We want a robot vacuum and mop for homes with pets and mixed hard floor and carpet. We sell it under our own brand and have it built under contract, about 150,000 a year. Today's mops spread dirty water around, so this one must keep its mop clean while it works and never drag it wet over carpet: 10 mm clear, please. It should mop a path of at least 260 mm, press with 8 N or more, and pick up dirt right along the skirting.

It has to go under furniture with 110 mm of room, stay within 400 mm each way and weigh under 5.5 kg. I need 8,000 Pa of suction, three hours on a charge in the quiet setting, 0.25 m/s, door sills of 18 mm, and IPX4. It carries 180 ml of dust, 130 ml of clean water and 150 ml of waste. Owners must be able to swap wear parts without tools.

It docks backwards into our wash station, which is fixed. The contacts are 60 mm apart, 73 mm up, 25 V and 1.5 A. Refill is on the centre line, 74 mm up. Underneath, measured forward from the contact faces: dust outlet 25 x 29 mm, 63 right, 193.5 forward; air inlet 18 x 29 mm, 74 left, 193.5 forward; 12 mm push-open drain, 97 right, 26 forward. The station sucks at about 15 kPa. Aim for $180 ex works without the station. The builder is a normal appliance house: presses, lathes, moulding and die casting, rubber, sheet work, coating and board assembly, with outside suppliers for motors, cells, optics, powder metal, forgings, textiles and springs.

The designer's answer:

**What the floor asks for**

1. *Loads.* The robot comes to 4.78 kg, or 47 N. Rolling and brush drag at a tenth of that is about 5 N. A wet mop pressed with 10 N at a friction of 0.5 adds 5 N. The wheels must push 10 N all day, and far more for seconds at a sill.

2. *Energy.* Three hours needs a large pack and a frugal quiet mode. The 25 V charger suits six lithium cells in series. Two strings of 18650 cells give 21.6 V x 4.6 Ah = 99 Wh, so the average draw must stay under 33 W.

**Fitting under 110 mm**

3. *Cells stand upright.* They take 80 x 56 mm in plan. Lying in two layers they would need about 65 x 110 mm, between wheels, fan and mop, where floor area is scarcest. The pack sets the height: 11 ground clearance + 2.3 cover + 68 pack + 1.6 gap (a foam pad fills it) + 2.8 chassis + 4.7 for wires + 2.6 shell + 3 lid = 96 mm.

4. *The lidar looks out through the nose.* Its rotor is 13 mm tall. In a turret on the lid it would reach 109 mm before it had a cover or a gap. Behind a 224 mm wide window it sees about 170° ahead. The price is that the robot must turn to see behind.

**A mop that stays clean**

5. *A roller, not discs or a pad.* A pad keeps its dirt. Two discs covering 260 mm are 130 mm deep each, against a 54 mm bay for a roller, and the body would grow from 347 to about 423 mm. A roller can also be wetted and wrung on every turn. It is 47 mm in diameter and 293 mm long.

6. *Its motor sits inside it.* A 65 mm motor in line beside the roller would cut the roller to 228 mm. So a 28 mm planetary motor sits in a sealed post, and the hollow roller slides over it. A 6802 bearing on the post's nose keeps the roller's load off the motor shaft. Floor friction takes 5 N x 23.5 mm = 0.12 N m. The motor is rated at 0.3, which leaves 0.18 for wringing.

7. *Wringing.* A stainless lip stands 1.3 mm into the 3.5 mm pile. Water runs through slots into a lift-out gutter, and an air pump draws it through a strainer into the waste chamber. The water pump feeds twelve 0.6 mm holes over the roller.

8. *Lifting.* The carrier slides on two pins under two springs. A 7 mm crank raises it 12 mm and stops at dead centre, so it holds without current. The lift needs about 15 N x 7 mm = 0.105 N m; the gear motor is rated at 0.15. At the bottom the crank lets go, and the roller can sink 2 mm into hollows.

**Picking up hair and edges**

9. *Main brush.* Eight soft vanes run in a mouth 159.5 mm wide. The side brushes sweep a 54.5 mm radius. They reach 16 mm beyond the flanks and overlap the mouth by about 8 mm on the left and 12 mm on the right.

10. *The brush head floats 4.8 mm.* Three skids follow the floor, but they lie about 42 mm ahead of the guide pins, which invites jamming. With 31 mm of guide, it jams only above a friction of 31 / (2 x 42) = 0.37. Greased steel in nylon stays below that.

11. *Brush drive.* About 4 N on the vanes at a friction of 0.5 and 18 mm radius needs 0.036 N m. The motor, through 7.5:1, is rated at 0.06 at the brush.

**Getting over sills**

12. *Swinging wheel arms.* Each 68 mm wheel drops 25 mm as its arm swings 26°, so it stays on the floor while the body rides a sill. At ride height a spring on a 40 mm lever pulls with 17 N and gives 17 x 40 / 56 = 12 N at the tyre; at full drop it has shortened by 17 mm, pulls with 9.3 N and still gives 9.3 x 33 / 54 = 5.7 N. It takes 37 coils to lose so little. Of the robot's 47 N the mop carries 10, and brush head and caster about 7 by estimate. The 30 N left for the wheels exceed the springs' 24, so the body settles on the arms' stops. The wheel's middle lies 2.3 mm from its ball bearing's centre, so the axle bends little.

13. *Torque.* The rated 0.22 N m gives 2 x 0.22 / 0.034 = 13 N against the 10 N needed. The peak of 0.8 N m gives 47 N, as much as the robot weighs, so grip is the limit. That peak puts 0.8 / 0.0147 = 54 N on the last nylon pinion, or about 54 / (4.5 x 0.7 x 0.3) = 57 MPa at the tooth root. Moist nylon yields at roughly 45 MPa, so before release the controller's limit, now 1 A, must be set to a torque that the tooth bears.

14. *One gear train, used four times.* Wheels and side brushes share the same three stages, 51.8:1. The side brushes could do with less, but four tools then serve sixteen gears per robot. The cost aim decides this, and also the brushed motors for wheels and brushes.

**Air, dust and the station**

15. The air runs from brush to bin, filter, fan and right flank. The bin drops in from above, over the station's two openings. A silicone flap shuts the dust outlet against the fan and opens to the station. A leaf spring holds the air inlet's flap against 8 kPa but lets the station's 15 kPa lift it.

**How it is made**

16. *Moulding carries the volume.*
- Chassis, upper shell and bumper: PC-ABS. Bottom cover: ABS. Walls have 0.5 to 0.6° of draft, and edges where the tool halves shut on each other lean 3°.
- Arms, wheel housings, brush housing, mop carrier and post: 30% glass-filled nylon, for stiffness.
- Gears: acetal against nylon, which wear well together.
- Bin and waste tank: polycarbonate, so the owner sees the level.

17. *Where moulding is wrong.* The mop's 291 mm tube is extruded, by an outside supplier still to be found, since a core that long needs taper. The scraper is roll formed and the mop's dog sintered. Axles and spindles are turned.

18. *Bought:* motors, pumps, fan, battery, lidar, camera, sensors, bearings, valves, filter, pile, screws and pins.

**Wires and hoses**

19. Wires run over the chassis to one main board. Each wheel motor's leads are tied to its can near the pivot, so the swing flexes a loop and not the solder tags. Hoses leave the pumps in bends of 16 mm radius.

**Assembly**

1. Build wheel modules, side gearboxes, brush head, mop carrier, bin and tanks apart.
2. Fit sensors, guide pins, side gearboxes, wheel modules and caster to the chassis.
3. Add mop carrier, lift, greased brush head, clean tank and pumps.
4. Add fan, board, camera and lidar; close the upper shell.
5. Fit bumper, battery and bottom cover.
6. Lay in the brush; click in guard and side brushes; insert waste tank and bin; lay on the magnetic lid.

For service, the mop post tilts down 25° and the roller slides off. Two latches free the brush guard and two buttons free the waste tank.

**Check against the brief**

- Height 110 mm: met, 96.2 over the buttons.
- 400 mm each way: met, 347 x 325, or 357 across the side brushes' bristles.
- 5.5 kg: met, 4.78 dry.
- Suction 8,000 Pa: the fan's rating; to be tested at the mouth.
- Three hours: to be tested; needs less than 33 W, since 25 V less a diode's drop doesn't quite fill six cells. At the full 61.7 W it lasts 1.6 h. All but the 35 W fan takes 27 of that, which leaves the fan 6 unless brush and mop slow too; the quiet setting's powers must be worked out.
- 0.25 m/s: met, 85 rpm x π x 68 mm = 0.30.
- 18 mm sill: the front edge is shaped for 20, but the push fades as the body rises. At a grip of 0.7 the springs allow 2 x 0.7 x 12 = 17 N at first and 2 x 0.7 x 5.7 = 8 N at full drop, against 5 N of rolling and brush drag. Springs that fell to 3 N at the tyre would allow only 4 N there, and the robot would stick. The 3 N to spare at full drop must also cover the push up the ramp and the cover's rubbing on the sill. Both must be worked out before release, and springs or ramp changed if they exceed it; climbing is then to be tested, and also that the body settles on the arms' stops.
- Mop path 260 mm: met, 288 between the pile's rounded ends. It stops 17 to 20 mm short of the flanks.
- Mop pressure 8 N: about 10 by estimate; to be tested.
- Mop kept clean: it is wetted and wrung on every turn; to be tested, as is whether 0.18 N m is enough for wringing.
- Mop 10 mm clear: not yet shown. It is drawn 12 above the level on which the wheels stand, and about 10.8 at the latch end, where the lifted roller hangs 1.2 lower in its hook. Tolerances and the tyres' give must be summed against the 0.8 left; a higher hook would add to it.
- Skirting: the side brushes reach past the flanks; pick-up to be tested.
- Dust 180 ml: met, about 209. Clean water 130: it holds about 145, but some 14 lies below the outlet, so about 130 can be pumped, with no margin; to be tested. Waste 150: about 175 by estimate; to be tested.
- Wear parts without tools: met for brushes, mop roller and filter; missed for the battery, which lies behind the bottom cover's 11 screws. Before release the cover must get a hatch under the pack that opens by hand and keeps to IPX4, and the pack a strap to pull it out by. The cover's rear lip and one screw stand within 1.5 mm of the pack and must make way for the hatch's rim. Still to be worked out are their new places, the seal, a latch that holds the 650 g pack even when the robot is dropped, and where the strap lies.
- IPX4: to be tested. The keys are sealed, and both boards are to be varnished after assembly, with plugs and switches masked.
- Station: the positions match. The air flap opens only about 2 mm by estimate, so emptying must be tested. The drain's rim stands 4 mm over the tank's lowest floor, so roughly 10 ml stays behind.
- $180: not costed; parts and tools must be priced before release. The shared gears, brushed motors and moulded structure serve it.

Also open: the wheel leads pass their housings with only tenths of a millimetre to spare, so the housings must be relieved there; and the brush head depends on its grease, so its guides need a liner that runs dry, or proof that the grease lasts.

The changes due before release are not yet in the model: it still has a bottom cover without the hatch, a pack without the strap and wheel housings without the relief for their leads.

design.py (build123d, millimetres) builds the pieces and their assembly, and ends with product, the parts list, where each made piece names the folder of its shop programs. Part 1 of 5:

FILE: design.py
"""It stands at ride height, its front toward -y and its own left toward +x. The large mouldings are drawn about the floor point under its middle."""

import math
from functools import cache

from build123d import *


# Mouldings and thread-forming screws
DRAFT, SHUT_OFF = 0.6, 3  # on walls, and on the edges of notches, where the halves of a mould meet
WALL, SKIN, THIN, LID_T, COVER_T = 2.8, 2.6, 1.8, 3, 2.3
SCREW, SCREW_L, BOSS = 2.9, 9.5, 6.8  # covers and modules
SMALL, SMALL_L, SMALL_BOSS = 2.2, 6.5, 5.2  # gearboxes and trim
PILOT, THREAD_DEPTH = 0.8, 8.5  # the pilot is this share of the screw's diameter
TIGHT, KNURLED = 0.02, 0.08  # steel pressed into plastic: plain where it is also shut in, else over the mean of a knurl
NIPPLE, NIPPLE_BORE = 3.8, 2.2  # for silicone hose 5 x 3
HOSE_BEND = 16
GROMMET_PANEL = 1.5
SMALL_GROMMET, LEAD_GROMMET, WHEEL_GROMMET = (8, 5, 12, 1.8), (12, 8, 16, 2), (18, 14, 23, 2)  # hole, bore, flange, lip; the larger two let a JST PH 2 and a PH 7 through

# Outlines in plan, from the nose round the left side: (radius, degrees) for an arc, a length for a straight
NOSE = -173
FRONT = (245, 31.5), (50, 44), (400, 14.5), 100
SHELL_NOSE = -170.5  # behind the bumper's stroke
SHELL = (250, 30.4), (48.5, 45.1), (398.5, 7), (120, 7.5), 63, (-30, -19), (30, 20.5), 58, (16, 30.5), (123, 38)

# Levels over the floor
HEIGHT = 96
UNDER, RIM = 11, 18  # the bottom cover's face, and the edge of its ramp
DECK = 23  # the chassis's underside
FLOOR, COVER_TOP = DECK + WALL, UNDER + COVER_T
LID_Z = HEIGHT - LID_T
CEILING, ISLAND_Z = LID_Z - SKIN, HEIGHT - SKIN  # the upper shell's underside below the lid, and below the keys
CHASSIS_TOP = 90
SKIRT = -43, 111.4  # y of the ends of the upper shell's lower edge

# Bottom cover
COVER_INSET, COVER_END, RAMP_DRAFT, RAMP_BLEND = 9.6, 53, 70, 35
SILL, PROW, PROW_LEAN, PROW_END = 20, 1.2, 30, -45  # the highest threshold; the cover's front edge leans out so far over it, back to this y
BOWL_R, BOWL_Z, HUB_HOLE = 37, 16.5, 24.5
GUARD_OPENING = (91.3, -110), (91.3, -82), (89.2, -72), (89.2, -51)
WHEEL_OPENING = (102.3, -36.5), (141.3, -36.5), (141.3, 28), (131.5, 28), (131.5, 45.5), (102.3, 45.5)
DUST_PORT, AIR_PORT = (-75.5, -50.5, -41, -12), (65, 83, -41, -12)
LOW_SCREWS = (55.4, -137), (-55.4, -137), (-92.5, -12.3), (95, -12.3), (-9.6, 2.5), (-9.6, 45.2), (83.2, 45.2)
HIGH_SCREWS = (125.5, -81.4), (-125.5, -81.4), (148.2, 19.2), (-148.2, 19.2)
LOW_SEAT, HIGH_SEAT = 14, 18.6
CLIFFS = (32.3, -155, 8), (-32.3, -155, -8), (147.6, -30, 90), (-147.6, -30, 90), (151.8, 37.2, 90), (-151.8, 37.2, 90)  # x, y, degrees
CLIFF_L, CLIFF_W, CLIFF_Z, CLIFF_PLUG, CLIFF_LENS = 22, 7, 18.6, (18, 4.4), 3.4
CARPET, CARPET_D, CARPET_H = (36.5, -140), 14, 10
LABEL = -75.5, 83, -5, 38.5

# Bumper
BUMPER_Z, BUMPER_TRAVEL = (20.5, 85.5), 3
BUMPER_END = (140, -57), (170, -42.5), (170, 120), (-170, 120), (-170, -42.5), (-140, -57)  # all behind its slanted ends
STRIP_TOP, STRIP_INSETS = 24, (3.3, 10)
STRIP_SCREWS = (56.5, -160), (113.1, -138.1), (149.6, -80.2)
STRIP_STOPS, STRIP_PEG, BUMPER_YAW = ((69, -144), (139, -75)), (0, -163.5), 0.6  # the inner pins stop it forward, the outer ones backward
LIDAR_WINDOW, CAMERA_WINDOW = (-112, 112, 74, 81.5), (-34, 34, 43, 59)
BUMPER_SPRING = 64, -159.5, -141, 6  # x, from y, to y, diameter
BUMPER_WIRE, BUMPER_SWITCH, BUMPER_STOP = 0.45, (134, -72), 50
LEVER_TIP, LEVER_FLAT, LEVER_LIFT = 11.6, 5.3, 2.7  # a microswitch's long lever, from its holes

# Spur train of the wheels and side brushes, from the motor on: module, pinion, wheel
STAGES = (0.5, 11, 46), (0.6, 13, 46), (0.7, 12, 42)
SHIFT, BACKLASH = 0.3, 0.16  # of the module
SPANS = [m * (a + b) / 2 for m, a, b in STAGES]
AT_SECOND, AT_FIRST, AT_MOTOR = SPANS[2], SPANS[2] + SPANS[1], sum(SPANS)  # from the output shaft
GEAR_PIN, GEAR_PIN_L, PIN_FLOOR, PIN_SLOT = 2, 14, -1.2, 0.25
LAYER_A, LAYER_B = (2.3, 6.8), (7.3, 11.3)  # the two planes of gears, from the motor's face
CASE_SEAM, CASE_ROOM, CASE_H = 7, 11.8, 13.6
WEB, COLLAR_D, CLUSTER_GATE = 2, 4.4, 3.8  # a cluster's wheel runs on a collar of its case; its gate lies in the web, this far from the pin
MOTOR_D, MOTOR_SHAFT, MOTOR_SCREWS = 24.4, 2, 17  # face of the RF-300 and RF-370 motors
RF_370, RF_300, RS_385 = (30.8, 6.4, 3), (12.3, 6, 2), (37.8, 10, 2.5)  # can's length, boss, thread
KNURL = 7

# Drive wheels
WHEEL_D, WHEEL_W, TRACK, AXLE_Y = 68, 22, 230, 4
AXLE_Z = WHEEL_D / 2
BLOCKS, TREAD, RIM_D = 20, 1.5, 59
ARM_X, ARM_RISE = 126.8, 12  # the arm's inner face; degrees by which its gear train rises toward the motor
PIVOT, PIVOT_D, PIVOT_L, DROP = (-52, 25), 4, 52, 26  # y, z
HOOK, HOOK_R, ANCHOR_Y = (-50, 65), 3.5, 22
WELL, MOTOR_BAY = (102.4, 141.8, -63, 46), (93.9, -22)  # inside the wheel housing
WELL_Z = DECK - 2.4, 71
WELL_EARS = (137, 39), (95, 28), (112, -70.5)
SPRING_X, SPRING_D, SPRING_WIRE, SPRING_POST, TOE_Z = 135, 8, 0.9, 3.6, 61
ARM_SCREWS = (-8, -18), (29.3, 15.6), (44.2, -14.6)  # along and across the gear train
HUB_KNURL, BEARING_SEAT = 5.6, (-12, -7)
HUB_SEAT, CLIP_GROOVE, CLIP_D = -8.8, (-21.4, -20.6), 4  # for E-clip DIN 6799 4
AXLE_FRONT = (2.2, -22.6), (2.5, -22.3), (2.5, CLIP_GROOVE[1] + 0.1), (HUB_KNURL / 2, CLIP_GROOVE[1] + 0.4), (HUB_KNURL / 2, -12.3), (3.003, BEARING_SEAT[0]), (3.003, BEARING_SEAT[1]), (KNURL / 2, BEARING_SEAT[1])  # radius, z
AXLE_BACK = (KNURL / 2, 7.4), (3.2, 7.7), (1.48, 7.7), (1.48, 11.2), (1.2, 11.5)  # the journal in the bush
DROP_SWITCH, WHEEL_LEAD = (118.5, -25.2, 63.4), (107, -45)
TIE_W, TIE_T, TIE_HEAD, TIE_RIDGE = 2.5, 1, (3.8, 4.5), 24  # a cable tie: its strap, its head, and the degrees each way over which it lifts off the motor's can
WHEEL_WIRE, TIE_Z, TIE_ANGLE = 1, -25, 30  # a wheel motor's leads, and where they are tied: from the motor's face, and round toward the pivot
ENCODER_D, ENCODER_Z, ENCODER_ANGLE, ENCODER_SENSOR = 16, (7.4, 10.4), -35, (6, 6, 4)  # a magnet on the motor's shaft, and its sensor in the cover

# Caster and rear roller
CASTER_Y, CASTER_WELL, CASTER_D, CASTER_W, TRAIL = -133.7, 39, 24, 18, 6
FORK_D, FORK_Z, STEM_D, STEM_TOP = 35.5, (10, 33), 4, 45
STEM = (0, -18.4), (STEM_D / 2 - 0.3, -18.4), (STEM_D / 2, -18.1), (STEM_D / 2, 0), (3.5, 0), (3.5, 1.2), (3.2, 1.5), (0, 1.5)  # radius, z
CASTER_PIN = 3, 26
ROLLER_Y, ROLLER_D, ROLLER_W, ROLLER_PIN = 148.5, 8, 6.5, (2.5, 18)

# Side brushes
SIDE, SIDE_ANGLES = (124, -103), (272, 269)  # left, right
SIDE_TRAIN, SIDE_EARS = 221.3, ((0.5, 20.8), (49.5, 17.2))  # the way of the left gear train in plan
SIDE_TOP = FLOOR + CASE_H
HUB_D, HUB_Z, CAP_D, SLEEVE_R, SWEEP_R = 22, (8, 17.5), 10, 25, 54.5
ARM_SLOPE, TUFT_SLOPE, SLEEVE_END_Z, EAR_T = 20, 8, 4.9, 1.8
SPINDLE_GROOVE, SPINDLE_NECK, SPINDLE_FLATS = (25.4, 26.8), 3.2, 21.3  # from the motor's face
SPINDLE_FRONT = (1.3, 28.6), (2, 27.3), (2, SPINDLE_GROOVE[0]), (2.98, SPINDLE_GROOVE[0]), (2.98, CASE_ROOM - 0.1), (KNURL / 2, CASE_ROOM - 0.1)  # radius, z
SPINDLE_BACK = (KNURL / 2, THIN + 0.4), (3.2, THIN + 0.1), (2, THIN + 0.1), (2, 0.5), (1.7, 0.2)  # the journal in the gear plate
SQUARE = 4.2  # drive squares of the brushes

# Main brush
BRUSH_Y, BRUSH_D, BRUSH_X, BRUSH_FLOAT = -87, 36, (-78.8, 74.4), (-0.8, 4)
BRUSH_Z = BRUSH_D / 2
VANES, VANE_TWIST, VANE_FLAT, CORE_D, CORE_END = 8, 58, 15, 20, 69.4
MOUTH, GUARD_X, GUARD_Y, GUARD_Z = (-82, 77.5, -100, -73), 90.3, (-108.4, -51.7), (4.2, 15)
BLADE = (-0.8, 0.5), (-1.7, -GUARD_Z[0]), (-1.1, -GUARD_Z[0]), (0.4, -0.9), (4.9, -0.7), (5, 0.5)  # its section, from the mouth's rear edge: the lip wipes the floor
GUARD_TEETH, SKID_Z, GUARD_TABS, THUMB_PADS = (-44, 0.7, 45.5), 0.2, (-61, 58), (-70, 65.3)
RAIL_SEAMS = [(x, x + 0.6, GUARD_Y[0] + 4.5, -62) for x in (MOUTH[0] - 0.6, MOUTH[1])]
LATCH_X, LATCH_Y, LATCH_TOE = (-42.5, 37.5), -58, 10.75  # the finger tabs, and the top of their toes
TUNNEL_R, TUNNEL_X, END_SEAT = 19, (-85.7, 76.5), 5.55
DUCT = -30, 26, 30, 50  # x and z of the suction outlet
DUCT_END, DUCT_SEAL = -49.5, 5.5
BRUSH_GUIDES, GUIDE_TOP = ((-72, -58), (64, -58)), 46
BRUSH_GUIDE_L = 45  # the pins are greased and reach through the whole guide, so that the skids, far ahead of them, can't jam it
BRUSH_SPRING_D, BRUSH_WIRE, BRUSH_LEAD = 10.1, 0.6, (44, -74)
HEXAGON, DOG_Z = 12, (-7.4, -10.7, -14)  # the roller's dog: across flats; its inner end, crown and tip
BRUSH_STAGES = (0.5, 11, 76), (0.6, 22, 24)
AT_BRUSH_GEAR = BRUSH_STAGES[1][0] * sum(BRUSH_STAGES[1][1:]) / 2
AT_BRUSH_MOTOR = AT_BRUSH_GEAR + BRUSH_STAGES[0][0] * sum(BRUSH_STAGES[0][1:]) / 2
BRUSH_MOTOR_D, BRUSH_SHAFT, BRUSH_MOTOR_SCREWS, BRUSH_CRADLE = 27.7, 2.3, 16, 43  # face of the RS-385 motor; x of the rib under its can
BRUSH_WHEEL, GATE_POCKET, DRIVE_SEAT = (6.2, 9), 0.6, -3.6  # the large gear's faces, the depth of its gate, the floor of the bearing's seat
BRUSH_PLATE, BRUSH_GATE, BRUSH_ROOM, BRUSH_PIN, BRUSH_SCREWS = 1.6, (3.9, 0), 9.5, (-0.8, 11.2), ((32.5, 16), (32.5, -16))

# Rooms in the chassis's underside
BRUSH_BAY, BRUSH_ROOF = (-89, 89, -110.5, -49.5), 57.5
MOTOR_HUMP, HUMP_ROOF = (34, 89, -110.5, -64), 74
BATTERY_BAY, BATTERY_ROOF, BATTERY, BATTERY_SOCKET = (-3.3, 78.3, -6.5, 51.1), 82.9, (80, 56, 68), (68.5, 8)  # 4 x 3 upright cells of 18.4 x 65.2, and their board at one end
MOP_BAY, MOP_ROOF, TANK_ROOF = (53.3, 107.5), 66, 56
CHASSIS_INSET, DECK_INSET, DECK_FILLET, RIB_ROOT = 3.1, 13.5, 1, 0.9

# Mop
MOP_Y, MOP_D, MOP_X, MOP_LIFT = 82, 47, (-148, 145), (-2, 12)
MOP_Z = MOP_D / 2
TUBE_D, TUBE_WALL, TUBE_PLAY = 40, 2, 0.25
CARRIER_X, CARRIER_Y, CARRIER_Z = 154.5, (54, 103.5), (12, 50.3)
POST_HINGE, POST_TILT, POST_D, POST_X, LATCH_SWING = 150, 25, 33, (74, 146), 22
POST_BEARING, POST_NOSE, DOG_END = (15, 24, 5), 10, 16  # bearing 6802; the ends of nose and shaft, from the motor's face
POST_HEEL, HEEL_W, HEEL_RIB = (11, 23.5), 8, 1.2  # the post's stop: foot and top of its two ribs over the hinge, its width, a rib's thickness
MOP_GUIDES, MOP_GUIDE_D, TOWER_ROOF = (62, -62), 5, 83
MOP_SPRING_D, MOP_WIRE = 12, 0.8
LEVEL_RIB, LEVEL_GAP = (-128, MOP_Y), 0.1  # on the carrier's light end, and its gap to the bay's roof at full lift
CRANK_Z, CRANK_PIN, CRANK_W, YOKE_W, LIFT_MOTOR_X = 74.5, 4, 7.4, 2.4, 13.2
LIFT_SHAFT, LIFT_SCREWS, LIFT_WALL = 10, 9, 3  # face of the N20 gear motor, and the wall that it is screwed to
THROW, CRANK_DROP = (MOP_LIFT[1] - MOP_LIFT[0]) / 2, sum(MOP_LIFT) / 2  # the pin lies this far below the shaft when the pile meets the floor
CRANK_ANGLE = math.degrees(math.acos(CRANK_DROP / THROW))
DRIP_Y, DRIPS, DRIP_PITCH, DRIP_D, FEED_X, BAR_SEAT, BAR_PARTING = 63.5, 12, 24, 0.6, -72, 0.5, 1
ELBOW_SEAT, ELBOW_Z, ELBOW_REACH, BLOW_OFF = 3.2, 73.5, 9, (76, 58)
SCRAPER_L, SCRAPER_T, SCRAPER_SCREWS = 290, 0.6, (-125, -40, 40, 125)
SCRAPER_Y, SCRAPER_Z, SCRAPER_SLOPE = (96, 106.4, 114.7, 101.6), (34, 41), 20  # flange, back, trough and lip; lip and step
SPILL_AT, SPILL_W, SPILLS, TROUGH_PLUG = 8.8, 4, [(x - 14, x + 14) for x in range(-120, 121, 40)], 5  # the slots lie this far down the slope
SCRAPER_SCREW_Y, MOP_LATCH_X, MOP_LATCH_W, MOP_LEAD, POST_LEAD = 99.5, -151.9, 2.5, (146.5, 70), (4.5, -4.5)
LIFT_CLAMP = (24, MOP_Y - 11.5), (24, MOP_Y + 11.5)

# Tanks, bin, fan and pumps
TANK_FRONT, TANK_RAMP, TANK_TOP, TANK_WALL, CHAMBER_X = 107, (128, 27), 54, 2.4, 113  # the ramp starts at this y and reaches this height
TANK_WINGS, TANK_FILLET = 113.6, 1  # its wings begin behind the skirt's ends
DRAIN, TANK_CATCH, TANK_LATCH, AIR_NIPPLE = (-97, 141), (123.5, 130.5, 143), (120, 133), (98, 138)
DRAIN_Z, SOCKET_TOP, POD_Z, POD_RAMP, TANK_PIPS = 15.4, 26, 2.4, 126, (55, 138)  # the ramp to the rear roller starts at this y
GUTTER_Y, GUTTER_W, RISER_Y, WASTE_Z, VALVE_SEAT = 115.6, 11.4, 117.3, 47, 5.6
GUTTER_X, GUTTER_TOP, CATCH_ROOT, STRAINER_FOOT = 139, 24, 36, 0.5
RINSE, RINSE_SEAT, RINSE_COLLAR = ((-50, 147), (50, 147), 22), TANK_ROOF - 1.6, TANK_TOP - 3.6
FLOAT_D, FLOAT_Z, VENT_Z, TANK_SENSOR = 14, (27, 45), TANK_TOP - GROMMET_PANEL - SMALL_GROMMET[3], (106, 131)
CLEAN_X, CLEAN_FRONT, CLEAN_TOP, CLEAN_EAR, REFILL_Z = 88, 112, 84, (94, 119), 74
CLEAN_OUTLET, CLEAN_REAR, CLEAN_R, CLEAN_VENT = (128, 64), 157, 250, (0, 130)  # y and z of the outlet; y and radius of the rear wall
BIN_X, BIN_Y, BIN_SEAM, BIN_TOP, BIN_WALL, FINGER_WELL = 87.5, (-46, -9), 72, LID_Z - 0.3, 1.8, 13
FILTER_Z, FILTER_LEDGES, DOOR_CATCH, LOOP_EYE, LEAF_SEAT, LEAF_T = (65, 75), (-79, 30, 60), 63, 4.7, 1.2, 0.15
LEAF_RIB, LEAF_SET, INLET_HINGE, BIN_MAGNET = 23, 0.6, DUCT[3] + 2, (14, 79)
LEAF_W, LEAF_CORNER, LEAF_RUNS, LEAF_SLOPES = 15, 1, (6.3, 3.8, 16.4), (0, 30, -5)  # the leaf's foot, rise and leg, from corner to corner and in degrees
LEAF_R, LEAF_FREE = 1, 15  # inside its bends; its leg is bent so many degrees further than it sits
FAN, FAN_D, FAN_Y = (-52, 58), 60, (5, 43)  # x and z of its axis
FAN_INLET, PLENUM, GRILLE = 55, FAN_Y[0] - BIN_Y[1] - 3, 6
PUMPS, PUMP_EAR, PUMP_Z = (102, -102), 14.5, 76  # air, water

# Top and electrics
LID_INSET, ISLAND, ISLAND_D, RING_D, RING_T, RING_PIPE, BUTTON_D, BUTTON_X = 12, (0, -88), 58, (46, 51), 1.3, 4.8, 13, 10
MAGNETS = (118, -95), (-118, -95), (112, 105), (-112, 105)
SHELL_SCREWS, SHELL_SEAT = ((60, -120), (138, 82), (110, 121)), 76
BOARD_Z, BOARD_T = 66, 1.6
BOARD = (-138, -110), (-128, -124), (-84, -124), (-84, -110), (28, -110), (28, -52), (-89, -52), (-89, -68), (-138, -68)
BOARD_SCREWS = (-83, -105), (-83, -57), (23, -105), (23, -57), (-118, -76)
PLUGS = {"fan": (-70, -57, 0), "battery": (-55.5, -58, 0), "charge": (-44.5, -57, 0), "pumps": (-34.8, -56.5, 0), "mop": (-25.7, -56.5, 0), "lift": (-12.4, -56.5, 0),
         "left wheel": (2.6, -56.5, 0), "main brush": (24.5, -66, 90), "left brush": (24.5, -78, 90), "left sensors": (23.5, -91.4, 90), "left bumper": (16, -93, 90),
         "keys": (10, -105.5, 0), "lidar": (-88, -94, 0), "tank": (-15.5, -105.5, 0), "dock": (-26.9, -105.5, 0), "speaker": (-39, -105.5, 0), "right brush": (-72, -105.5, 0),
         "right wheel": (-101, -72.5, 0), "right sensors": (-133.5, -90, 90), "right bumper": (-131, -73, 0), "camera": (-89.5, -116, 90)}  # x, y, degrees
KEY_PLUG = -22, -88, 90
KEY_BOARD, KEY_Z, KEY_SCREWS, POWER_SWITCH = (-28, 44, -108, -68), 84.2, ((0, -102), (0, -74), (38, -102)), (37, -84)
LIDAR, LIDAR_Z, LIDAR_EARS = (0, -136), (61, 73, 86), ((27, -124), (-27, -124))
CAMERA_Z, CAMERA_EARS = 44, ((16, -153.5), (-16, -153.5))
CONTACT_X, CONTACT_Y, CONTACT_Z, CONTACT_T = 30, (161, 167), (66, 79), 0.5
CONTACT_W, CONTACT_FOOT = 14, 3.6
RECEIVER, WALL_SENSOR = (62, 157), (-150.5, 0)
SPEAKER, SPEAKER_D, SPEAKER_Y = (47, 72), 20, (157, 161)  # x and z of its axis
KEY_TRAVEL, KEY_SEAL_Z, KEY_SEAL_T, KEY_SEAL_W, KEY_SEAL_HOLE = 0.3, ISLAND_Z - 2, 0.5, 19.6, 2.6


# Sketches and features that the pieces share

def rect(x0, x1, y0, y1, r=0):
    with BuildSketch() as sketch:
        with Locations(((x0 + x1) / 2, (y0 + y1) / 2)):
            RectangleRounded(abs(x1 - x0), abs(y1 - y0), r) if r else Rectangle(abs(x1 - x0), abs(y1 - y0))
    return sketch.sketch


def discs(d, *centres):
    with BuildSketch() as sketch:
        with Locations(*(centres or [(0, 0)])):
            Circle(d / 2)
    return sketch.sketch


def poly(*corners, r=0):
    """A polygon with its corners rounded to r, or to a corner's own third number."""
    turning = sum(a[0] * b[1] - b[0] * a[1] for a, b in zip(corners, corners[1:] + corners[:1]))
    with BuildSketch() as sketch:
        Polygon(*[c[:2] for c in corners[::1 if turning > 0 else -1]], align=None)
        for c in corners:
            if radius := c[2] if len(c) > 2 else r:
                fillet(sketch.vertices().sort_by_distance((*c[:2], 0))[0], radius)
    return sketch.sketch


def bar(a, b, width):
    with BuildSketch() as sketch:
        with Locations(((a[0] + b[0]) / 2, (a[1] + b[1]) / 2)):
            SlotCenterToCenter(math.dist(a, b), width, rotation=math.degrees(math.atan2(b[1] - a[1], b[0] - a[0])))
    return sketch.sketch


def merged(*sketches, less=(), within=None):
    with BuildSketch() as sketch:
        add([face for s in sketches for face in s.faces()])
        if less:
            add(list(less), mode=Mode.SUBTRACT)
        if within:
            add(within, mode=Mode.INTERSECT)
    return sketch.sketch


def sided(points, side):
    return [(side * p[0], *p[1:]) for p in points]


def both(*points):
    return [(side * p[0], *p[1:]) for p in points for side in (1, -1)]


def polar(r, angle, centre=(0, 0)):
    return centre[0] + r * math.cos(math.radians(angle)), centre[1] + r * math.sin(math.radians(angle))


def swung(point, angle, centre=(0, 0)):
    return polar(math.dist(point, centre), math.degrees(math.atan2(point[1] - centre[1], point[0] - centre[0])) + angle, centre)


def pad(sketches, start, end, draft=DRAFT, on=Plane.XY, mode=Mode.ADD):
    """Extrudes from one height to another, narrowing on the way by the draft."""
    way, prisms = Vector(0, 0, math.copysign(1, end - start)), []
    for face in [f for sketch in (sketches if isinstance(sketches, list) else [sketches]) for f in sketch.faces()]:
        prism = extrude(face, amount=abs(end - start), dir=way, mode=Mode.PRIVATE).solid()
        if draft:
            prism = prism.draft([f for f in prism.faces() if abs(f.normal_at().Z) < 0.5], Plane((0, 0, 0), z_dir=way), draft)
        prisms.append(on.offset(start).location * prism)
    return Part(Compound(prisms).wrapped) if mode == Mode.PRIVATE else add(prisms, mode=mode)


def cut(sketches, start, end, draft=DRAFT, on=Plane.XY):
    return pad(sketches, start, end, draft, on, Mode.SUBTRACT)


def rounded(sketch, start, end, r, draft=DRAFT):
    """A pad whose far edges are rounded: the skin of a cup or cover, or the room in it."""
    with BuildPart() as body:
        pad(sketch, start, end, draft)
        fillet(body.faces().sort_by(Axis.Z)[-1 if end > start else 0].edges(), r)
    return body.part


def rooted(sketch, base, top, r):
    """A rib or wall that runs into the face under it with a fillet."""
    with BuildPart() as body:
        pad(rect(-220, 220, -220, 220), base - 1, base, 0)
        pad(sketch, base, top)
        fillet([edge for wire in body.faces().filter_by(Plane.XY).sort_by(Axis.Z)[1].inner_wires() for edge in wire.edges()], r)
        split(bisect_by=Plane.XY.offset(base))
    return body.part


def edges_at(part, *points):
    return [part.edges().sort_by_distance(point)[0] for point in points]


def turn(*profile, r=0, at=((0, 0),), on=Plane.XY, mode=Mode.ADD):
    """Revolves (radius, height) corners about the plane's normal, at each of the given places."""
    solid = Solid.revolve(Plane.XZ * poly(*profile, r=r).face(), 360, Axis.Z)
    return solid if mode == Mode.PRIVATE else add([on * Pos(*place) * solid for place in at], mode=mode)


def seat(d, mouth, floor, place=(0, 0)):
    """A bore that grips over its last 3 mm, after a tapered lead-in."""
    grip = floor + math.copysign(3, mouth - floor)
    turn((0, floor), (d / 2, floor), (d / 2, grip), (d / 2 + 0.15, mouth), (0, mouth), at=[place], mode=Mode.SUBTRACT)


def grommet_seat(size, place, low, top):
    """A hole in a wall, which is thinned from above to the grommet's groove."""
    hole, _, flange, _ = size
    cut(discs(flange + 0.4, place), top, low + GROMMET_PANEL, 0)
    cut(discs(hole, place), top, low, 0)


def teeth(module, count, shift, first=0):
    """Involute spur teeth of 20 degrees; the first one points at the given angle."""
    pitch, angle = module * count / 2, math.radians(20)
    base, tip, root = pitch * math.cos(angle), pitch + module * (1 + shift), pitch - module * (1.25 - shift)
    involute = lambda r: math.tan(math.acos(min(base / r, 1))) - math.acos(min(base / r, 1))
    half = lambda r: math.degrees((math.pi / 2 + 2 * shift * math.tan(angle) - BACKLASH / 2) / count + involute(pitch) - involute(r))
    low = max(base, root)
    radii, edges = (low, low + 0.4 * (tip - low), tip), []
    for k in range(count):
        middle = first + 360 * k / count
        rise, fall = ([polar(r, middle + way * half(r)) for r in radii] for way in (-1, 1))
        feet = [polar(root, a) for a in (middle - half(low), middle + half(low), middle + 360 / count - half(low))]
        edges += [Edge.make_three_point_arc(*rise), Edge.make_line(rise[2], fall[2]), Edge.make_three_point_arc(*fall[::-1]), Edge.make_line(feet[1], feet[2])]
        if low > root:
            edges += [Edge.make_line(feet[0], rise[0]), Edge.make_line(fall[0], feet[1])]
    return Sketch([Face(Wire(edges))])


def plan(nose, path, inset):
    """A symmetric outline of tangent arcs and straights, set in by inset. One that turns past the flank closes with an arc."""
    here, heading, runs = (0, nose + inset), 0, []
    for step in path:
        if isinstance(step, tuple):
            centre = polar(step[0] - inset, heading + 90, here)
            runs.append((here, swung(here, step[1] / 2, centre), swung(here, step[1], centre)))
            heading += step[1]
        else:
            runs.append((here, polar(step, heading, here)))
        here = runs[-1][-1]
    across = lambda p: (-p[0], p[1])
    tail = [(0, here[1] + here[0] * math.tan(math.radians(90 - heading / 2)))] if heading > 90 else []
    runs = [(across(runs[0][-1]), runs[0][0], runs[0][-1]), *runs[1:], (here, *tail, across(here)), *[[across(p) for p in run[::-1]] for run in runs[:0:-1]]]
    return Sketch([Face(Wire([(Edge.make_three_point_arc if len(run) == 3 else Edge.make_line)(*run) for run in runs]))])


def front(inset):
    return plan(NOSE, FRONT, inset)


def shell(inset):
    return plan(SHELL_NOSE, SHELL, inset)


def band(y0, y1):
    return rect(-200, 200, y0, y1)


def grown(box, by, r=0):
    return rect(box[0] - by, box[1] + by, box[2] - by, box[3] + by, r)


def patch(place, length, width, r=0):
    """A rectangle about (x, y) or (x, y, degrees)."""
    return Pos(*place[:2]) * Rot(0, 0, place[2] if place[2:] else 0) * rect(-length / 2, length / 2, -width / 2, width / 2, r)


def frame(origin, x, z):
    return Plane(origin, x_dir=x, z_dir=z).location


FACING = Plane((0, 0, 0), x_dir=(1, 0, 0), z_dir=(0, -1, 0))  # sketches in x and z; heights are -y


def handed(part, side, plane=Plane.YZ):
    return part if side > 0 else mirror(part, plane)


# Standard parts

def make_tapping_screw(d, length):
    head, high = round(1.9 * d, 1), 0.83 * d
    with BuildPart() as screw:
        turn((0, -length), (0.1 * d, -length), (d / 2, 0.8 * d - length), (d / 2, 0), (head / 2, 0), (head / 2, 0.55 * high), (0.33 * head, high), (0, high))
        cut(merged(rect(-d / 2, d / 2, -0.13 * d, 0.13 * d), rect(-0.13 * d, 0.13 * d, -d / 2, d / 2)), high, 0.4 * high, 0)  # cross recess
    return screw.part


def make_machine_screw(d, length):
    with BuildPart() as screw:
        turn((0, -length), (0.38 * d, -length), (d / 2, 0.12 * d - length), (d / 2, 0), (d, 0), (d, 0.38 * d), (0.58 * d, 0.8 * d), (0, 0.8 * d))
        cut(merged(rect(-d / 2, d / 2, -0.13 * d, 0.13 * d), rect(-0.13 * d, 0.13 * d, -d / 2, d / 2)), 0.8 * d, 0.3 * d, 0)  # cross recess
    return screw.part


def make_pin(d, length):
    with BuildPart() as pin:
        pad(discs(d), 0, length, 0)
        chamfer(pin.edges().filter_by(GeomType.CIRCLE), 0.2)
    return pin.part


def make_knurled_pin(d, length, knurl):
    """Its knurl starts at z = 0, and is drawn plain."""
    r, over = d / 2, (d + KNURLED) / 2
    with BuildPart() as pin:
        turn((0, 0), (r - 0.2, 0), (over, 0.3), (over, knurl), (r, knurl + 0.3), (r, length - 0.2), (r - 0.2, length), (0, length))
    return pin.part


def make_grommet(size, mouth=None):
    """The panel lies below z = 0. A blind one has the small mouth that its wires pierce."""
    hole, bore, flange, lip = size
    r, neck, low = flange / 2, hole / 2, -GROMMET_PANEL - lip
    with BuildPart() as grommet:
        turn((0, low), (r, low, 0.7), (r, -GROMMET_PANEL), (neck, -GROMMET_PANEL), (neck, 0), (r, 0), (r, lip, 0.7), (0, lip))
        cut(discs(bore), low, 1, 0)
        cut(discs(mouth or bore), 1, lip, 0)
    return grommet.part


def make_e_clip():
    """DIN 6799 4, open toward +x."""
    with BuildPart() as clip:
        pad(merged(discs(9), less=[discs(CLIP_D), rect(0, 5, -1.7, 1.7)]), 0, 0.7, 0)
    return clip.part


def make_ring(bore, outside, width):
    """A bearing, bush, seal, ring magnet or felt washer."""
    with BuildPart() as ring:
        pad(discs(outside), 0, width, 0)
        cut(discs(bore), 0, width, 0)
    return ring.part


def make_race(bore, outside, width, inner):
    """The inner or the outer ring of a ball bearing."""
    middle = bore + 0.32 * (outside - bore)
    return make_ring(bore, middle, width) if inner else make_ring(middle + 0.04, outside, width)


# Coil springs, at their fitted lengths

def make_wheel_spring():
    return make_ring(SPRING_D - 2 * SPRING_WIRE, SPRING_D, ANCHOR_Y - HOOK[0] - SPRING_POST)


def make_bumper_spring():
    _, start, end, d = BUMPER_SPRING
    return make_ring(d - 2 * BUMPER_WIRE, d, end - start)


def make_brush_spring():
    return make_ring(BRUSH_SPRING_D - 2 * BRUSH_WIRE, BRUSH_SPRING_D, BRUSH_ROOF - GUARD_Z[1] - 2)


def make_mop_spring():
    return make_ring(MOP_SPRING_D - 2 * MOP_WIRE, MOP_SPRING_D, TOWER_ROOF - CARRIER_Z[1])


# Bought units

def make_can_motor(d, shaft, screws, length, boss, thread):
    """A brushed motor: its face on z = 0, its can below."""
    with BuildPart() as motor:
        turn((0, -length), (d / 2 - 0.5, -length), (d / 2 - 0.5, 3 - length), (d / 2, 3 - length), (d / 2, 0, 0.8), (boss / 2, 0), (boss / 2, 1.2), (0, 1.2))
        cut(discs(shaft + 0.04), 1.2, -8, 0)
        cut(discs(thread, (0, screws / 2), (0, -screws / 2)), 0, -3.2, 0)
        pad([patch((x, 0), 2.4, 2.4) for x in (-d / 3, d / 3)], -length, -length - 0.3, 0)  # terminals, laid flat
    return motor.part


def make_motor_shaft(d, out):
    with BuildPart() as shaft:
        turn((0, -7.9), (d / 2, -7.9), (d / 2, out - 0.2), (d / 2 - 0.2, out), (0, out))
    return shaft.part


def make_cable_tie():
    """Drawn tight round a wheel motor's can and over its two leads, which lie toward +x; the tail is cut off."""
    high, wide = TIE_HEAD

    def outline(grow):
        r = MOTOR_D / 2 + grow
        return merged(discs(2 * r), poly((0, 0), polar(r, -TIE_RIDGE), (r / math.cos(math.radians(TIE_RIDGE)), 0, 2 * WHEEL_WIRE + grow), polar(r, TIE_RIDGE)))

    with BuildPart() as tie:
        pad(merged(outline(TIE_T), less=[outline(0)]), -TIE_W / 2, TIE_W / 2, 0)
        pad(patch((0, (MOTOR_D + high) / 2 + 0.1), wide, high, 0.5), -wide / 2, wide / 2, 0)
    return tie.part


def make_switch_case():
    """Subminiature microswitch, 13 x 6: its lever lies toward +y."""
    with BuildPart() as case:
        pad(rect(-6.4, 6.4, -1.5, 5), 0, 5.8, 0)
        cut(discs(2, (-3.25, 0), (3.25, 0)), 0, 5.8, 0)
        pad([rect(x - 0.45, x + 0.45, -5, -1.5) for x in (-5.08, 0, 5.08)], 2.7, 3.1, 0)  # terminals
    return case.part


def make_switch_lever():
    tip = LEVER_FLAT + LEVER_LIFT
    with BuildPart() as lever:
        pad(poly((-5.7, 5), (-5.4, 5), (-5.4, 5.05), (LEVER_TIP, tip - 0.25), (LEVER_TIP, tip), (-5.7, LEVER_FLAT)), 1.3, 4.5, 0)
    return lever.part


# Bottom cover

@cache
def dish(lift):
    """All that lies above the bottom cover's face, with its ramp and the side brushes' bowls, raised by lift."""
    with BuildPart() as body:
        pad(front(COVER_INSET + 0.8), RIM + lift, UNDER + lift, RAMP_DRAFT)
        fillet(body.faces().sort_by(Axis.Z)[0].edges(), RAMP_BLEND)
        pad(rect(-220, 220, -220, 220), RIM + lift, 80, 0)
        turn((0, 9 + lift), (BOWL_R + 3.5, 9 + lift), (BOWL_R - 3.5, 13.2 + lift, 8), (13, BOWL_Z + lift), (0, BOWL_Z + lift), at=both(SIDE), mode=Mode.SUBTRACT)
    return body.part


def make_bottom_cover():
    flanks = poly((-149, -48), (149, -48), (200, -16), (200, COVER_END), (-200, COVER_END), (-200, -16))
    outline = merged(merged(front(COVER_INSET), within=band(-200, -30)), merged(shell(SKIN + 0.4), within=flanks))
    prow = merged(front(COVER_INSET - PROW), within=band(-200, PROW_END))
    flared = poly(*both((CLIFF_L / 2 + 3.7, -CLIFF_W / 2 - 1.3))[::-1], *both((CLIFF_L / 2 + 1.6, CLIFF_W / 2 + 1.3)), r=1.6)
    with BuildPart() as inside:
        add(dish(COVER_T))
        cut(rect(-154, 154, COVER_END - THIN, COVER_END + 2), UNDER, DECK - 0.1)  # rear lip
        fillet(edges_at(inside, (0, COVER_END - THIN, COVER_TOP)), 0.8)
        cut(discs(CASTER_WELL + 4, (0, CASTER_Y)), UNDER, DECK - 0.1)
        fillet(edges_at(inside, (0, CASTER_Y + CASTER_WELL / 2, COVER_TOP)), 0.8)
        cut(discs(CARPET_D + 3, CARPET), UNDER, DECK - 0.1)
        cut(discs(9.6, *LOW_SCREWS), UNDER, LOW_SEAT + THIN)
        cut(discs(9.6, *HIGH_SCREWS), UNDER, HIGH_SEAT + THIN)
        cut([patch(c, CLIFF_L + 9.4, CLIFF_W + 5.6, 3) for c in CLIFFS], UNDER, RIM + COVER_T - 0.1)
        cut([patch(g, 12, 2) for g in both(*STRIP_STOPS)], UNDER, BUMPER_Z[0] - 0.2)  # the bumper's strip slides on these
        ribs = [rect(x, x + 1.4, -4, 44) for x in (-90, -60, -30, 88)] + [rect(-45, 60, y, y + 1.4) for y in (-44, -26)]
        add([rooted(rib, COVER_TOP, 17, 0.6) for rib in ribs], mode=Mode.SUBTRACT)
    with BuildPart() as cover:
        pad(outline, SILL, UNDER - 1)
        pad(merged(outline, prow), SILL, DECK)
        pad(prow, SILL, RIM, PROW_LEAN)  # it leads a threshold that passes under the bumper onto the ramp
        add(dish(0), mode=Mode.INTERSECT)
        add(inside.part, mode=Mode.SUBTRACT)
        cut(poly(*GUARD_OPENING, *sided(GUARD_OPENING, -1)[::-1], r=0.8), UNDER - 1, DECK, 0)
        cut([poly(*sided(WHEEL_OPENING, side), r=3.5) for side in (1, -1)] + [rect(*port, 1) for port in (DUST_PORT, AIR_PORT)], UNDER - 1, DECK, 0)
        pad(discs(HUB_HOLE + 3, *both(SIDE)), BOWL_Z + 0.5, BOWL_Z - 0.8, 10)  # rims round the hubs
        cut(discs(HUB_HOLE, *both(SIDE)), UNDER, DECK, 0)
        cut(discs(CASTER_WELL + 0.3, (0, CASTER_Y)), UNDER - 1, DECK)
        cut(discs(CARPET_D + 0.3, CARPET), UNDER - 1, DECK, 4.5)
        for places, seat in ((LOW_SCREWS, LOW_SEAT), (HIGH_SCREWS, HIGH_SEAT)):
            cut(discs(6.6, *places), UNDER - 1, seat)
        cut(discs(SCREW + 0.4, *LOW_SCREWS, *HIGH_SCREWS), UNDER, DECK, 0)
        cut([Pos(x, y) * Rot(0, 0, angle) * flared for x, y, angle in CLIFFS[:2]] + [patch(c, CLIFF_L + 5, CLIFF_W + 2.6, 2) for c in CLIFFS[2:]], UNDER - 1, CLIFF_Z, 2)
        cut([patch(c, CLIFF_L + 0.5, CLIFF_W + 0.5, 1.4) for c in CLIFFS], UNDER, DECK, 0)
        cut(merged(rect(*LABEL, 1), less=[bar(LOW_SCREWS[4], (LOW_SCREWS[4][0], -10), 11.5)]), UNDER, UNDER + 0.3, 0)  # field for the label
    return cover.part


# Chassis

def on_side_train(point, side):
    x, y = swung((point[0], -point[1]), SIDE_TRAIN)
    return side * (SIDE[0] + x), SIDE[1] + y


def bays(wall):
    """The rooms in the chassis's underside and their roofs, grown by a wall: brush, its motor, battery, caster, mop, and the mop's two springs."""
    mop = merged(shell(CHASSIS_INSET + WALL - wall), within=band(MOP_BAY[0] - wall, MOP_BAY[1] + wall))
    rooms = [(grown(BRUSH_BAY, wall, 3 + wall), BRUSH_ROOF), (grown(MOTOR_HUMP, wall, 3 + wall), HUMP_ROOF), (grown(BATTERY_BAY, 0.7 * wall, 4 + 0.7 * wall), BATTERY_ROOF),
             (discs(CASTER_WELL + 2 * wall, (0, CASTER_Y)), FORK_Z[1] + 0.2), (mop, MOP_ROOF), *[(discs(15.6 + 2 * wall, (x, MOP_Y)), TOWER_ROOF) for x in MOP_GUIDES]]
    return [(sketch, roof + wall) for sketch, roof in rooms]


def bay_bodies(wall):
    """The bays as solids, rounded under their roofs; less so over the battery and round the springs' seats."""
    shares = 1, 1, 0.7, 1, 1, 0.5, 0.5
    return [rounded(sketch, DECK, roof, share * (WALL / 2 + wall)) for (sketch, roof), share in zip(bays(wall), shares)]


def duct_window():
    """The notch in the brush bay's rear wall through which the suction duct meets the bin."""
    return pad(rect(DUCT[0] - 7, DUCT[1] + 7, DUCT_END - 4.5, BIN_Y[0] + 1), DECK, BRUSH_ROOF, SHUT_OFF, mode=Mode.PRIVATE)


@cache
def chassis_underside():
    with BuildPart() as room:
        pad(rect(-220, 220, -220, 220), -20, DECK, 0)
        add(bay_bodies(0))
        pad(rect(-220, 220, MOP_BAY[1] - 3.5, 220), DECK, TANK_ROOF, 3)
    return room.part


def posts(places, base, top):
    """Screw posts on a wall whose upper face is at base; tall ones are cored from below."""
    foot = BOSS + 2 * (top - base) * math.tan(math.radians(DRAFT))
    pad(discs(foot, *places), base - 0.5, top)
    if top - base > THREAD_DEPTH + 3:
        cut(discs(foot - 3.2, *places), base - WALL, top - THREAD_DEPTH)
    cut(discs(PILOT * SCREW, *places), top, max(top - THREAD_DEPTH - 3, base - WALL))


def saddle(y, start, end):
    """A rib that cups the fan's rubber mounts."""
    pad(rect(FAN[0] - 24, FAN[0] + 24, y - 1, y + 1), start, end)
    cut(discs(FAN_D + 4, FAN), -y - 2, -y + 2, 0, FACING)


def wall_roots(part, level):
    """The edges along which walls rise from the faces at that height."""
    floors = part.faces().filter_by(Plane.XY).filter_by_position(Axis.Z, level - 0.01, level + 0.01)
    walls = part.faces().filter_by(lambda face: face.bounding_box().max.Z > level + 1).edges()
    return [edge for edge in floors.edges() if edge in walls]

def make_chassis():
    brush_top, mop_top, tank_top, battery_top = (roof + WALL for roof in (BRUSH_ROOF, MOP_ROOF, TANK_ROOF, BATTERY_ROOF))
    spring_x, _, spring_end, spring_d = BUMPER_SPRING
    with BuildPart() as chassis:
        fork, slot = rect(-6, 6, STRIP_PEG[1] - 3, -157, 1), rect(-2.25, 2.25, -170, STRIP_PEG[1] + 5.5)  # for the bumper's peg
        nose = [merged(front(11.7), within=rect(19 * side, 46 * side, -200, -140)) for side in (1, -1)]
        pad(merged(merged(front(DECK_INSET), within=band(-200, -30)), merged(shell(CHASSIS_INSET), within=band(-42, MOP_BAY[0])), *nose, fork, less=[slot]), DECK, FLOOR)
        add(bay_bodies(WALL))
        pad(merged(shell(CHASSIS_INSET + 0.5), within=band(MOP_BAY[1] + 1, 200)), TANK_ROOF, tank_top)
        for level, r in ((FLOOR, DECK_FILLET), (tank_top, WALL / 2), (mop_top, WALL / 2)):  # where the bays rise from deck and roofs
            fillet(wall_roots(chassis, level), r)
        pad(rect(BATTERY_BAY[0] + 4, BATTERY_BAY[1] - 4, MOP_BAY[0] - 1, MOP_BAY[0] + 2), MOP_ROOF, mop_top)  # the mop's roof runs flat to the battery's wall
        add(chassis_underside(), mode=Mode.SUBTRACT)
        # Below the deck: side walls of the mop bay, chimneys of the dock ports, bosses for the bottom cover, guides
        pad(merged(shell(CHASSIS_INSET), less=[shell(CHASSIS_INSET + WALL)], within=band(MOP_BAY[0], MOP_BAY[1] - 3.5)), DECK, RIM)
        pad([grown(port, 1.8, 2) for port in (DUST_PORT, AIR_PORT)], DECK, COVER_TOP + 0.1)
        cut([grown(port, 0.1, 1) for port in (DUST_PORT, AIR_PORT)], COVER_TOP, FLOOR)
        pad(discs(BOSS, *LOW_SCREWS), DECK, LOW_SEAT + THIN)
        cut(discs(PILOT * SCREW, *LOW_SCREWS), LOW_SEAT + THIN, LOW_SEAT + SCREW_L + 0.7)
        pad(discs(BOSS, *HIGH_SCREWS), DECK, HIGH_SEAT + THIN)
        pad(discs(BOSS, *HIGH_SCREWS, *both(*WELL_EARS)), FLOOR, 31)
        cut(discs(PILOT * SCREW, *HIGH_SCREWS, *both(*WELL_EARS)), HIGH_SEAT + THIN, 31)
        pad(discs(4, *both(*STRIP_STOPS)), DECK, BUMPER_Z[0] - 0.2, 0)
        pad(discs(8.6, *BRUSH_GUIDES), BRUSH_ROOF, GUIDE_TOP + BRUSH_FLOAT[1])
        cut(discs(4, *BRUSH_GUIDES), GUIDE_TOP + BRUSH_FLOAT[1], brush_top, 0)
        lugs = [merged(rect(side * 149.5, side * 170, CARRIER_Y[1] - 0.1, MOP_BAY[1] - 0.4), within=shell(CHASSIS_INSET + 1)) for side in (1, -1)]
        pad(lugs, MOP_ROOF, DECK)  # they take the mop's drag
        # Ribs and seats on the deck
        add([rooted(rect(side * (BIN_X + 0.6), side * (BIN_X + 2.6), BIN_Y[0] - 2, BIN_Y[1] + 2), FLOOR, 48, RIB_ROOT) for side in (1, -1)])
        pad(rect(-BIN_X - 1, -76, BIN_Y[1] + 0.3, BIN_Y[1] + 2.3), FLOOR, 35)
        for y in (FAN_Y[0] + 3, FAN_Y[1] - 4):
            saddle(y, FLOOR, 40)
        pad(rect(FAN[0] - 1, FAN[0] + 1, FAN_Y[1] + 2, MOP_BAY[0] - 1), FLOOR, 45)
        pad([patch(c, CLIFF_PLUG[0] + 3, CLIFF_PLUG[1] + 2.2, 1) for c in CLIFFS] + [patch(WALL_SENSOR, 9.6, 15.6, 1)], FLOOR, 28)
        cut([patch(c, *CLIFF_PLUG) for c in CLIFFS], DECK, 28, 0)
        pad(discs(CARPET_D + 4, CARPET), FLOOR, DECK + CARPET_H + 1.5)
        seat(CARPET_D + 0.06, DECK, DECK + CARPET_H, CARPET)
        cut(discs(CARPET_D - 3, CARPET), DECK, DECK + CARPET_H + 1.5, 0)
        cut(patch(WALL_SENSOR, 6, 12), 28, FLOOR, 0)
        pad([rect(side * (spring_x - 4.8), side * (spring_x + 4.8), spring_end - 8, spring_end + 2) for side in (1, -1)], FLOOR, 33)
        cut([rect(side * (spring_x - spring_d / 2 - 0.3), side * (spring_x + spring_d / 2 + 0.3), spring_end - 10, spring_end + 0.05) for side in (1, -1)], 33, FLOOR)
        pad(discs(1.94, *both(*[(BUMPER_SWITCH[0] + dx, BUMPER_SWITCH[1]) for dx in (-3.25, 3.25)])), FLOOR, FLOOR + 5, 0)
        pad(discs(8.4, (0, CASTER_Y)), FORK_Z[1] + 1, STEM_TOP)
        cut(discs(STEM_D + 0.15, (0, CASTER_Y)), STEM_TOP, FORK_Z[1], 0)
        posts([on_side_train(ear, side) for ear in SIDE_EARS for side in (1, -1)], FLOOR, SIDE_TOP - CASE_SEAM - EAR_T)
        posts(LIDAR_EARS, FLOOR, LIDAR_Z[0])
        posts(CAMERA_EARS, FLOOR, CAMERA_Z)
        posts(both(SHELL_SCREWS[0]), FLOOR, SHELL_SEAT)
        posts(BOARD_SCREWS[4:], FLOOR, BOARD_Z)
        ribs = [rect(x - 0.9, x + 0.9, -146, BRUSH_BAY[2] - 1) for x in (-49, 49)] + [rect(x - 0.9, x + 0.9, BIN_Y[1] + 1, MOP_BAY[0] - 1) for x in (-16, 91)]
        add([rooted(rib, FLOOR, 40, RIB_ROOT) for rib in ribs])
        # On the roofs
        posts(BOARD_SCREWS[:4], brush_top, BOARD_Z)
        posts(both(SHELL_SCREWS[1]), mop_top, SHELL_SEAT)
        posts([(x, MOP_Y + dy) for x in PUMPS for dy in (-PUMP_EAR, PUMP_EAR)], mop_top, PUMP_Z)
        posts(LIFT_CLAMP, mop_top, CRANK_Z + 3)
        pad(discs(BOSS, BLOW_OFF), mop_top - 1, ELBOW_Z - 3)
        cut(discs(ELBOW_SEAT - 0.08, BLOW_OFF), ELBOW_Z - 3, MOP_ROOF, 0)  # the air pump blows off over the mop
        pad(discs(9.4, *[(x, MOP_Y) for x in MOP_GUIDES]), TOWER_ROOF + 1, CHASSIS_TOP)
        cut(discs(MOP_GUIDE_D, *[(x, MOP_Y) for x in MOP_GUIDES]), CHASSIS_TOP, TOWER_ROOF, 0)
        posts(both(SHELL_SCREWS[2]), tank_top, SHELL_SEAT)
        posts(both(CLEAN_EAR), tank_top, CLEAN_TOP)
        posts(both((CONTACT_X, CONTACT_Y[0])), tank_top, CONTACT_Z[0])
        pad([patch(p, 11.6, 9.6, 1) for p in both(RECEIVER)] + [patch(TANK_SENSOR, 9, 7, 1)], tank_top, tank_top + 3)
        cut([patch(p, 8, 6) for p in both(RECEIVER)] + [patch(TANK_SENSOR, 6, 4)], tank_top + 3, tank_top, 0)
        turn((0, TANK_ROOF - 4.4), (2.1, TANK_ROOF - 4.4), (2.8, TANK_ROOF - 3.2), (2.85, TANK_ROOF), (NIPPLE / 2 + 0.1, tank_top), (NIPPLE / 2 - 0.1, tank_top + 7), (0, tank_top + 7), at=[AIR_NIPPLE])  # into the tank's grommet
        cut(discs(NIPPLE_BORE + 0.2, AIR_NIPPLE), TANK_ROOF - 4.4, tank_top + 7)
        pad(rect(SPEAKER[0] - 8, SPEAKER[0] + 8, SPEAKER_Y[0] - 1.6, SPEAKER_Y[1] + 1.6), tank_top, SPEAKER[1] - 5)
        cut(rect(SPEAKER[0] - 9, SPEAKER[0] + 9, SPEAKER_Y[0] - 0.04, SPEAKER_Y[1] + 0.04), SPEAKER[1] - 5, tank_top, 0)
        pad(rect(SPEAKER[0] - 0.9, SPEAKER[0] + 0.9, SPEAKER_Y[0] - 1, SPEAKER_Y[1] + 1), tank_top, SPEAKER[1] - SPEAKER_D / 2)
        pad(discs(4.4, (10, 20)), battery_top, CHASSIS_TOP)  # stub of the sprue
        # Openings: wheel modules, spindles, suction duct, lift, latches, hose and wires
        wells = merged(*[well_outline(2.3, side) for side in (1, -1)], less=[bays(WALL)[0][0]])
        cut([wells, discs(13.7, *both(SIDE))], DECK, FLOOR + 2 * DECK_FILLET, 0)
        add(duct_window(), mode=Mode.SUBTRACT)
        lift_slot = merged(rect(-2.5, LIFT_MOTOR_X - LIFT_WALL, MOP_Y - 13.3, MOP_Y + 13.3, 1), rect(0, LIFT_MOTOR_X + 2, MOP_Y - 4.5, MOP_Y + 9.2, 1))
        cut([lift_slot, bar((FEED_X, DRIP_Y), (FEED_X - ELBOW_REACH + 2, DRIP_Y), 8)], MOP_ROOF, mop_top, 0)
        grommet_seat(LEAD_GROMMET, MOP_LEAD, MOP_ROOF, mop_top)
        cut(discs(LEAD_GROMMET[2] + 0.4, MOP_LEAD), MOP_ROOF - WALL, MOP_ROOF)  # its lower flange clears the roof's fillet
        cut([rect(side * (TANK_LATCH[0] - 4.4), side * (TANK_LATCH[0] + 4.4), TANK_LATCH[1] - 2, TANK_LATCH[1] + 2.1) for side in (1, -1)], TANK_ROOF, tank_top, 0)
        grommet_seat(LEAD_GROMMET, BRUSH_LEAD, HUMP_ROOF, HUMP_ROOF + WALL)
        cut(patch(BATTERY_SOCKET, 13.2, 12.2, 0.5), BATTERY_ROOF, battery_top, 0)
    return chassis.part


# Upper shell, lid and keys

@cache
def shell_body(wall):
    """The upper shell's skin with the lid's recess, or the room inside it."""
    with BuildPart() as body:
        pad(shell(wall), RIM, HEIGHT - wall)
        fillet(body.faces().sort_by(Axis.Z)[-1].edges(), 7 - wall)
        cut(merged(shell(LID_INSET - 0.4 - wall), less=[discs(ISLAND_D - 2 * wall, ISLAND)]), HEIGHT, LID_Z - wall, 2)
        cut(discs(7 + 2 * wall, *both(*SHELL_SCREWS)), LID_Z, SHELL_SEAT + SKIN - wall, 1)
        cut(discs(10 + 2 * wall, *MAGNETS), LID_Z, LID_Z - 3 - wall, 1)
        cut(discs(6.08 + 1.6 * wall, *MAGNETS), LID_Z - 3, LID_Z - 6 - 0.8 * wall, 0)
    return body.part


def rear_windows():
    sound = [patch((SPEAKER[0] + dx, SPEAKER[1]), 2, 14, 0.8) for dx in (-5.4, -1.8, 1.8, 5.4)]
    return [patch((x, 73), 12, 9, 2) for x in (CONTACT_X, -CONTACT_X)] + [patch((x, 66), 7, 7, 2) for x in (RECEIVER[0], -RECEIVER[0])] + [discs(10.5, (0, REFILL_Z)), *sound]


def side_windows():
    return [rect(y, y + 2.6, z, z + 11, 1) for y in (12.3 + 4.6 * k for k in range(5)) for z in range(33, 76, 14)] + [patch((WALL_SENSOR[1], 34), 11, 7, 2)]


def key_well(wall):
    return bar(*both((BUTTON_X, ISLAND[1])), KEY_SEAL_W - 2 * wall)


def shell_notches():
    """The rooms for bumper and dirty tank. The skirt's ends lean."""
    return [pad(band(*span), RIM, top, SHUT_OFF, mode=Mode.PRIVATE) for span, top in (((-220, SKIRT[0]), BUMPER_Z[1] + 0.5), ((SKIRT[1], 220), TANK_ROOF))]


def make_upper_shell():
    stops = [rect(x - 0.8, x + 0.8, -175, -150) for x in (BUMPER_STOP, -BUMPER_STOP)]
    with BuildPart() as room:
        add(shell_body(SKIN))
        cut(stops, BUMPER_Z[1] + 0.5, HEIGHT, -DRAFT)
    with BuildPart() as cover:
        add(shell_body(0))
        add(room.part, mode=Mode.SUBTRACT)
        add(shell_notches(), mode=Mode.SUBTRACT)
        pad([merged(stop, within=front(2.6 + BUMPER_TRAVEL)) for stop in stops], BUMPER_Z[1] + 0.5, BUMPER_Z[1] - 1.7, 0)  # they catch the bumper's upper edge
        pad([merged(rect(-170, -89, y - 0.8, y + 0.8), within=shell(1.6)) for y in (10.5, 35.5)], CEILING, WELL_Z[1] + 2.4)  # exhaust channel
        pad([rect(-135, 135, y - 0.7, y + 0.7) for y in (-52, 47)], CEILING, CEILING - 3)
        for y in (FAN_Y[0] + 3, FAN_Y[1] - 4):
            saddle(y, CEILING, 80)
        pad(discs(SMALL_BOSS, *KEY_SCREWS[:2]), ISLAND_Z, KEY_Z + BOARD_T)
        pad(discs(SMALL_BOSS, KEY_SCREWS[2]), CEILING, KEY_Z + BOARD_T)
        cut(discs(PILOT * SMALL, *KEY_SCREWS), KEY_Z + BOARD_T, KEY_Z + SMALL_L + 1.2)
        cut(merged(discs(RING_D[1] + 0.1, ISLAND), less=[discs(RING_D[0] - 0.1, ISLAND)]), HEIGHT, HEIGHT - RING_T, 0)
        pad(merged(key_well(0), less=[key_well(1.5)]), ISLAND_Z, KEY_SEAL_Z)
        pad(patch(POWER_SWITCH, 8, 13, 2.5), LID_Z, LID_Z + 1)  # a kerb, which the lid covers
        lamps = [polar(sum(RING_D) / 4, a, ISLAND) for a in range(45, 360, 90)]
        cut([discs(BUTTON_D + 0.4, *both((BUTTON_X, ISLAND[1]))), discs(2.45, *lamps)], ISLAND_Z, HEIGHT, 0)
        cut([merged(bin_outline(-0.5), patch((0, sum(BIN_Y) / 2), 2 * BIN_X + 4.4, 15, 1)), patch(POWER_SWITCH, 5, 10, 1)], CEILING, LID_Z + 1, 0)
        cut(discs(SCREW + 0.4, *both(*SHELL_SCREWS)), SHELL_SEAT, SHELL_SEAT + SKIN, 0)
        cut(rear_windows(), -175, -161, 1, FACING)
        cut(side_windows(), -163, -155, 1, Plane.YZ)
    return cover.part


def make_lid():
    with BuildPart() as lid:
        pad(merged(shell(LID_INSET), less=[discs(ISLAND_D + 0.8, ISLAND)]), LID_Z, HEIGHT)
        chamfer(lid.faces().sort_by(Axis.Z)[-1].edges(), 0.5)
        pad(discs(9, *MAGNETS), LID_Z, LID_Z - 3)
        cut(discs(6.08, *MAGNETS), LID_Z - 3, LID_Z, 0)
        pad(discs(4, (FINGER_WELL, sum(BIN_Y) / 2)), LID_Z, LID_Z - 3)  # stub of the sprue
        cut(patch(POWER_SWITCH, 9, 14, 3), LID_Z, LID_Z + 1.2)
        cut(bar((-14, 160), (14, 160), 9), LID_Z, HEIGHT, 0)  # finger notch
    return lid.part


def make_light_ring():
    with BuildPart() as ring:
        pad(merged(discs(RING_D[1]), less=[discs(RING_D[0])]), 0, RING_T, 0)
        pad(discs(2, *[polar(sum(RING_D) / 4, a) for a in range(45, 360, 90)]), 0, -RING_PIPE)  # light pipes
    return ring.part


def make_button():
    r = BUTTON_D / 2
    with BuildPart() as button:
        turn((0, -3.2), (1.4, -3.2), (1.5, 0.8), (r - 1.5, 0.8), (r - 1.4, -1), (r + 1, -1), (r + 1, 0), (r, 0), (r - 0.05, SKIN + 0.2, 0.5), (0, SKIN + 0.2))
    return button.part


def make_key_seal():
    """A membrane under both buttons, tight on their stems."""
    with BuildPart() as seal:
        pad(key_well(0), 0, KEY_SEAL_T, 0)
        cut(discs(KEY_SEAL_HOLE, *both((BUTTON_X, ISLAND[1]))), 0, KEY_SEAL_T, 0)
    return seal.part


def make_main_board():
    with BuildPart() as board:
        pad(poly(*BOARD, r=2), 0, BOARD_T, 0)
        cut(discs(3.2, *BOARD_SCREWS), 0, BOARD_T, 0)
    return board.part


def make_key_board():
    with BuildPart() as board:
        pad(rect(*KEY_BOARD, 2), 0, BOARD_T, 0)
        cut(discs(2.7, *KEY_SCREWS), 0, BOARD_T, 0)
    return board.part


# Bumper

def bumper_room(inset, above=0):
    """What lies within the bumper's inner face, set in by inset, and so far above its upper edge."""
    return pad(front(2.55 + inset - above * math.tan(math.radians(0.5))), BUMPER_Z[1] + above, BUMPER_Z[0], 0.5, mode=Mode.PRIVATE)
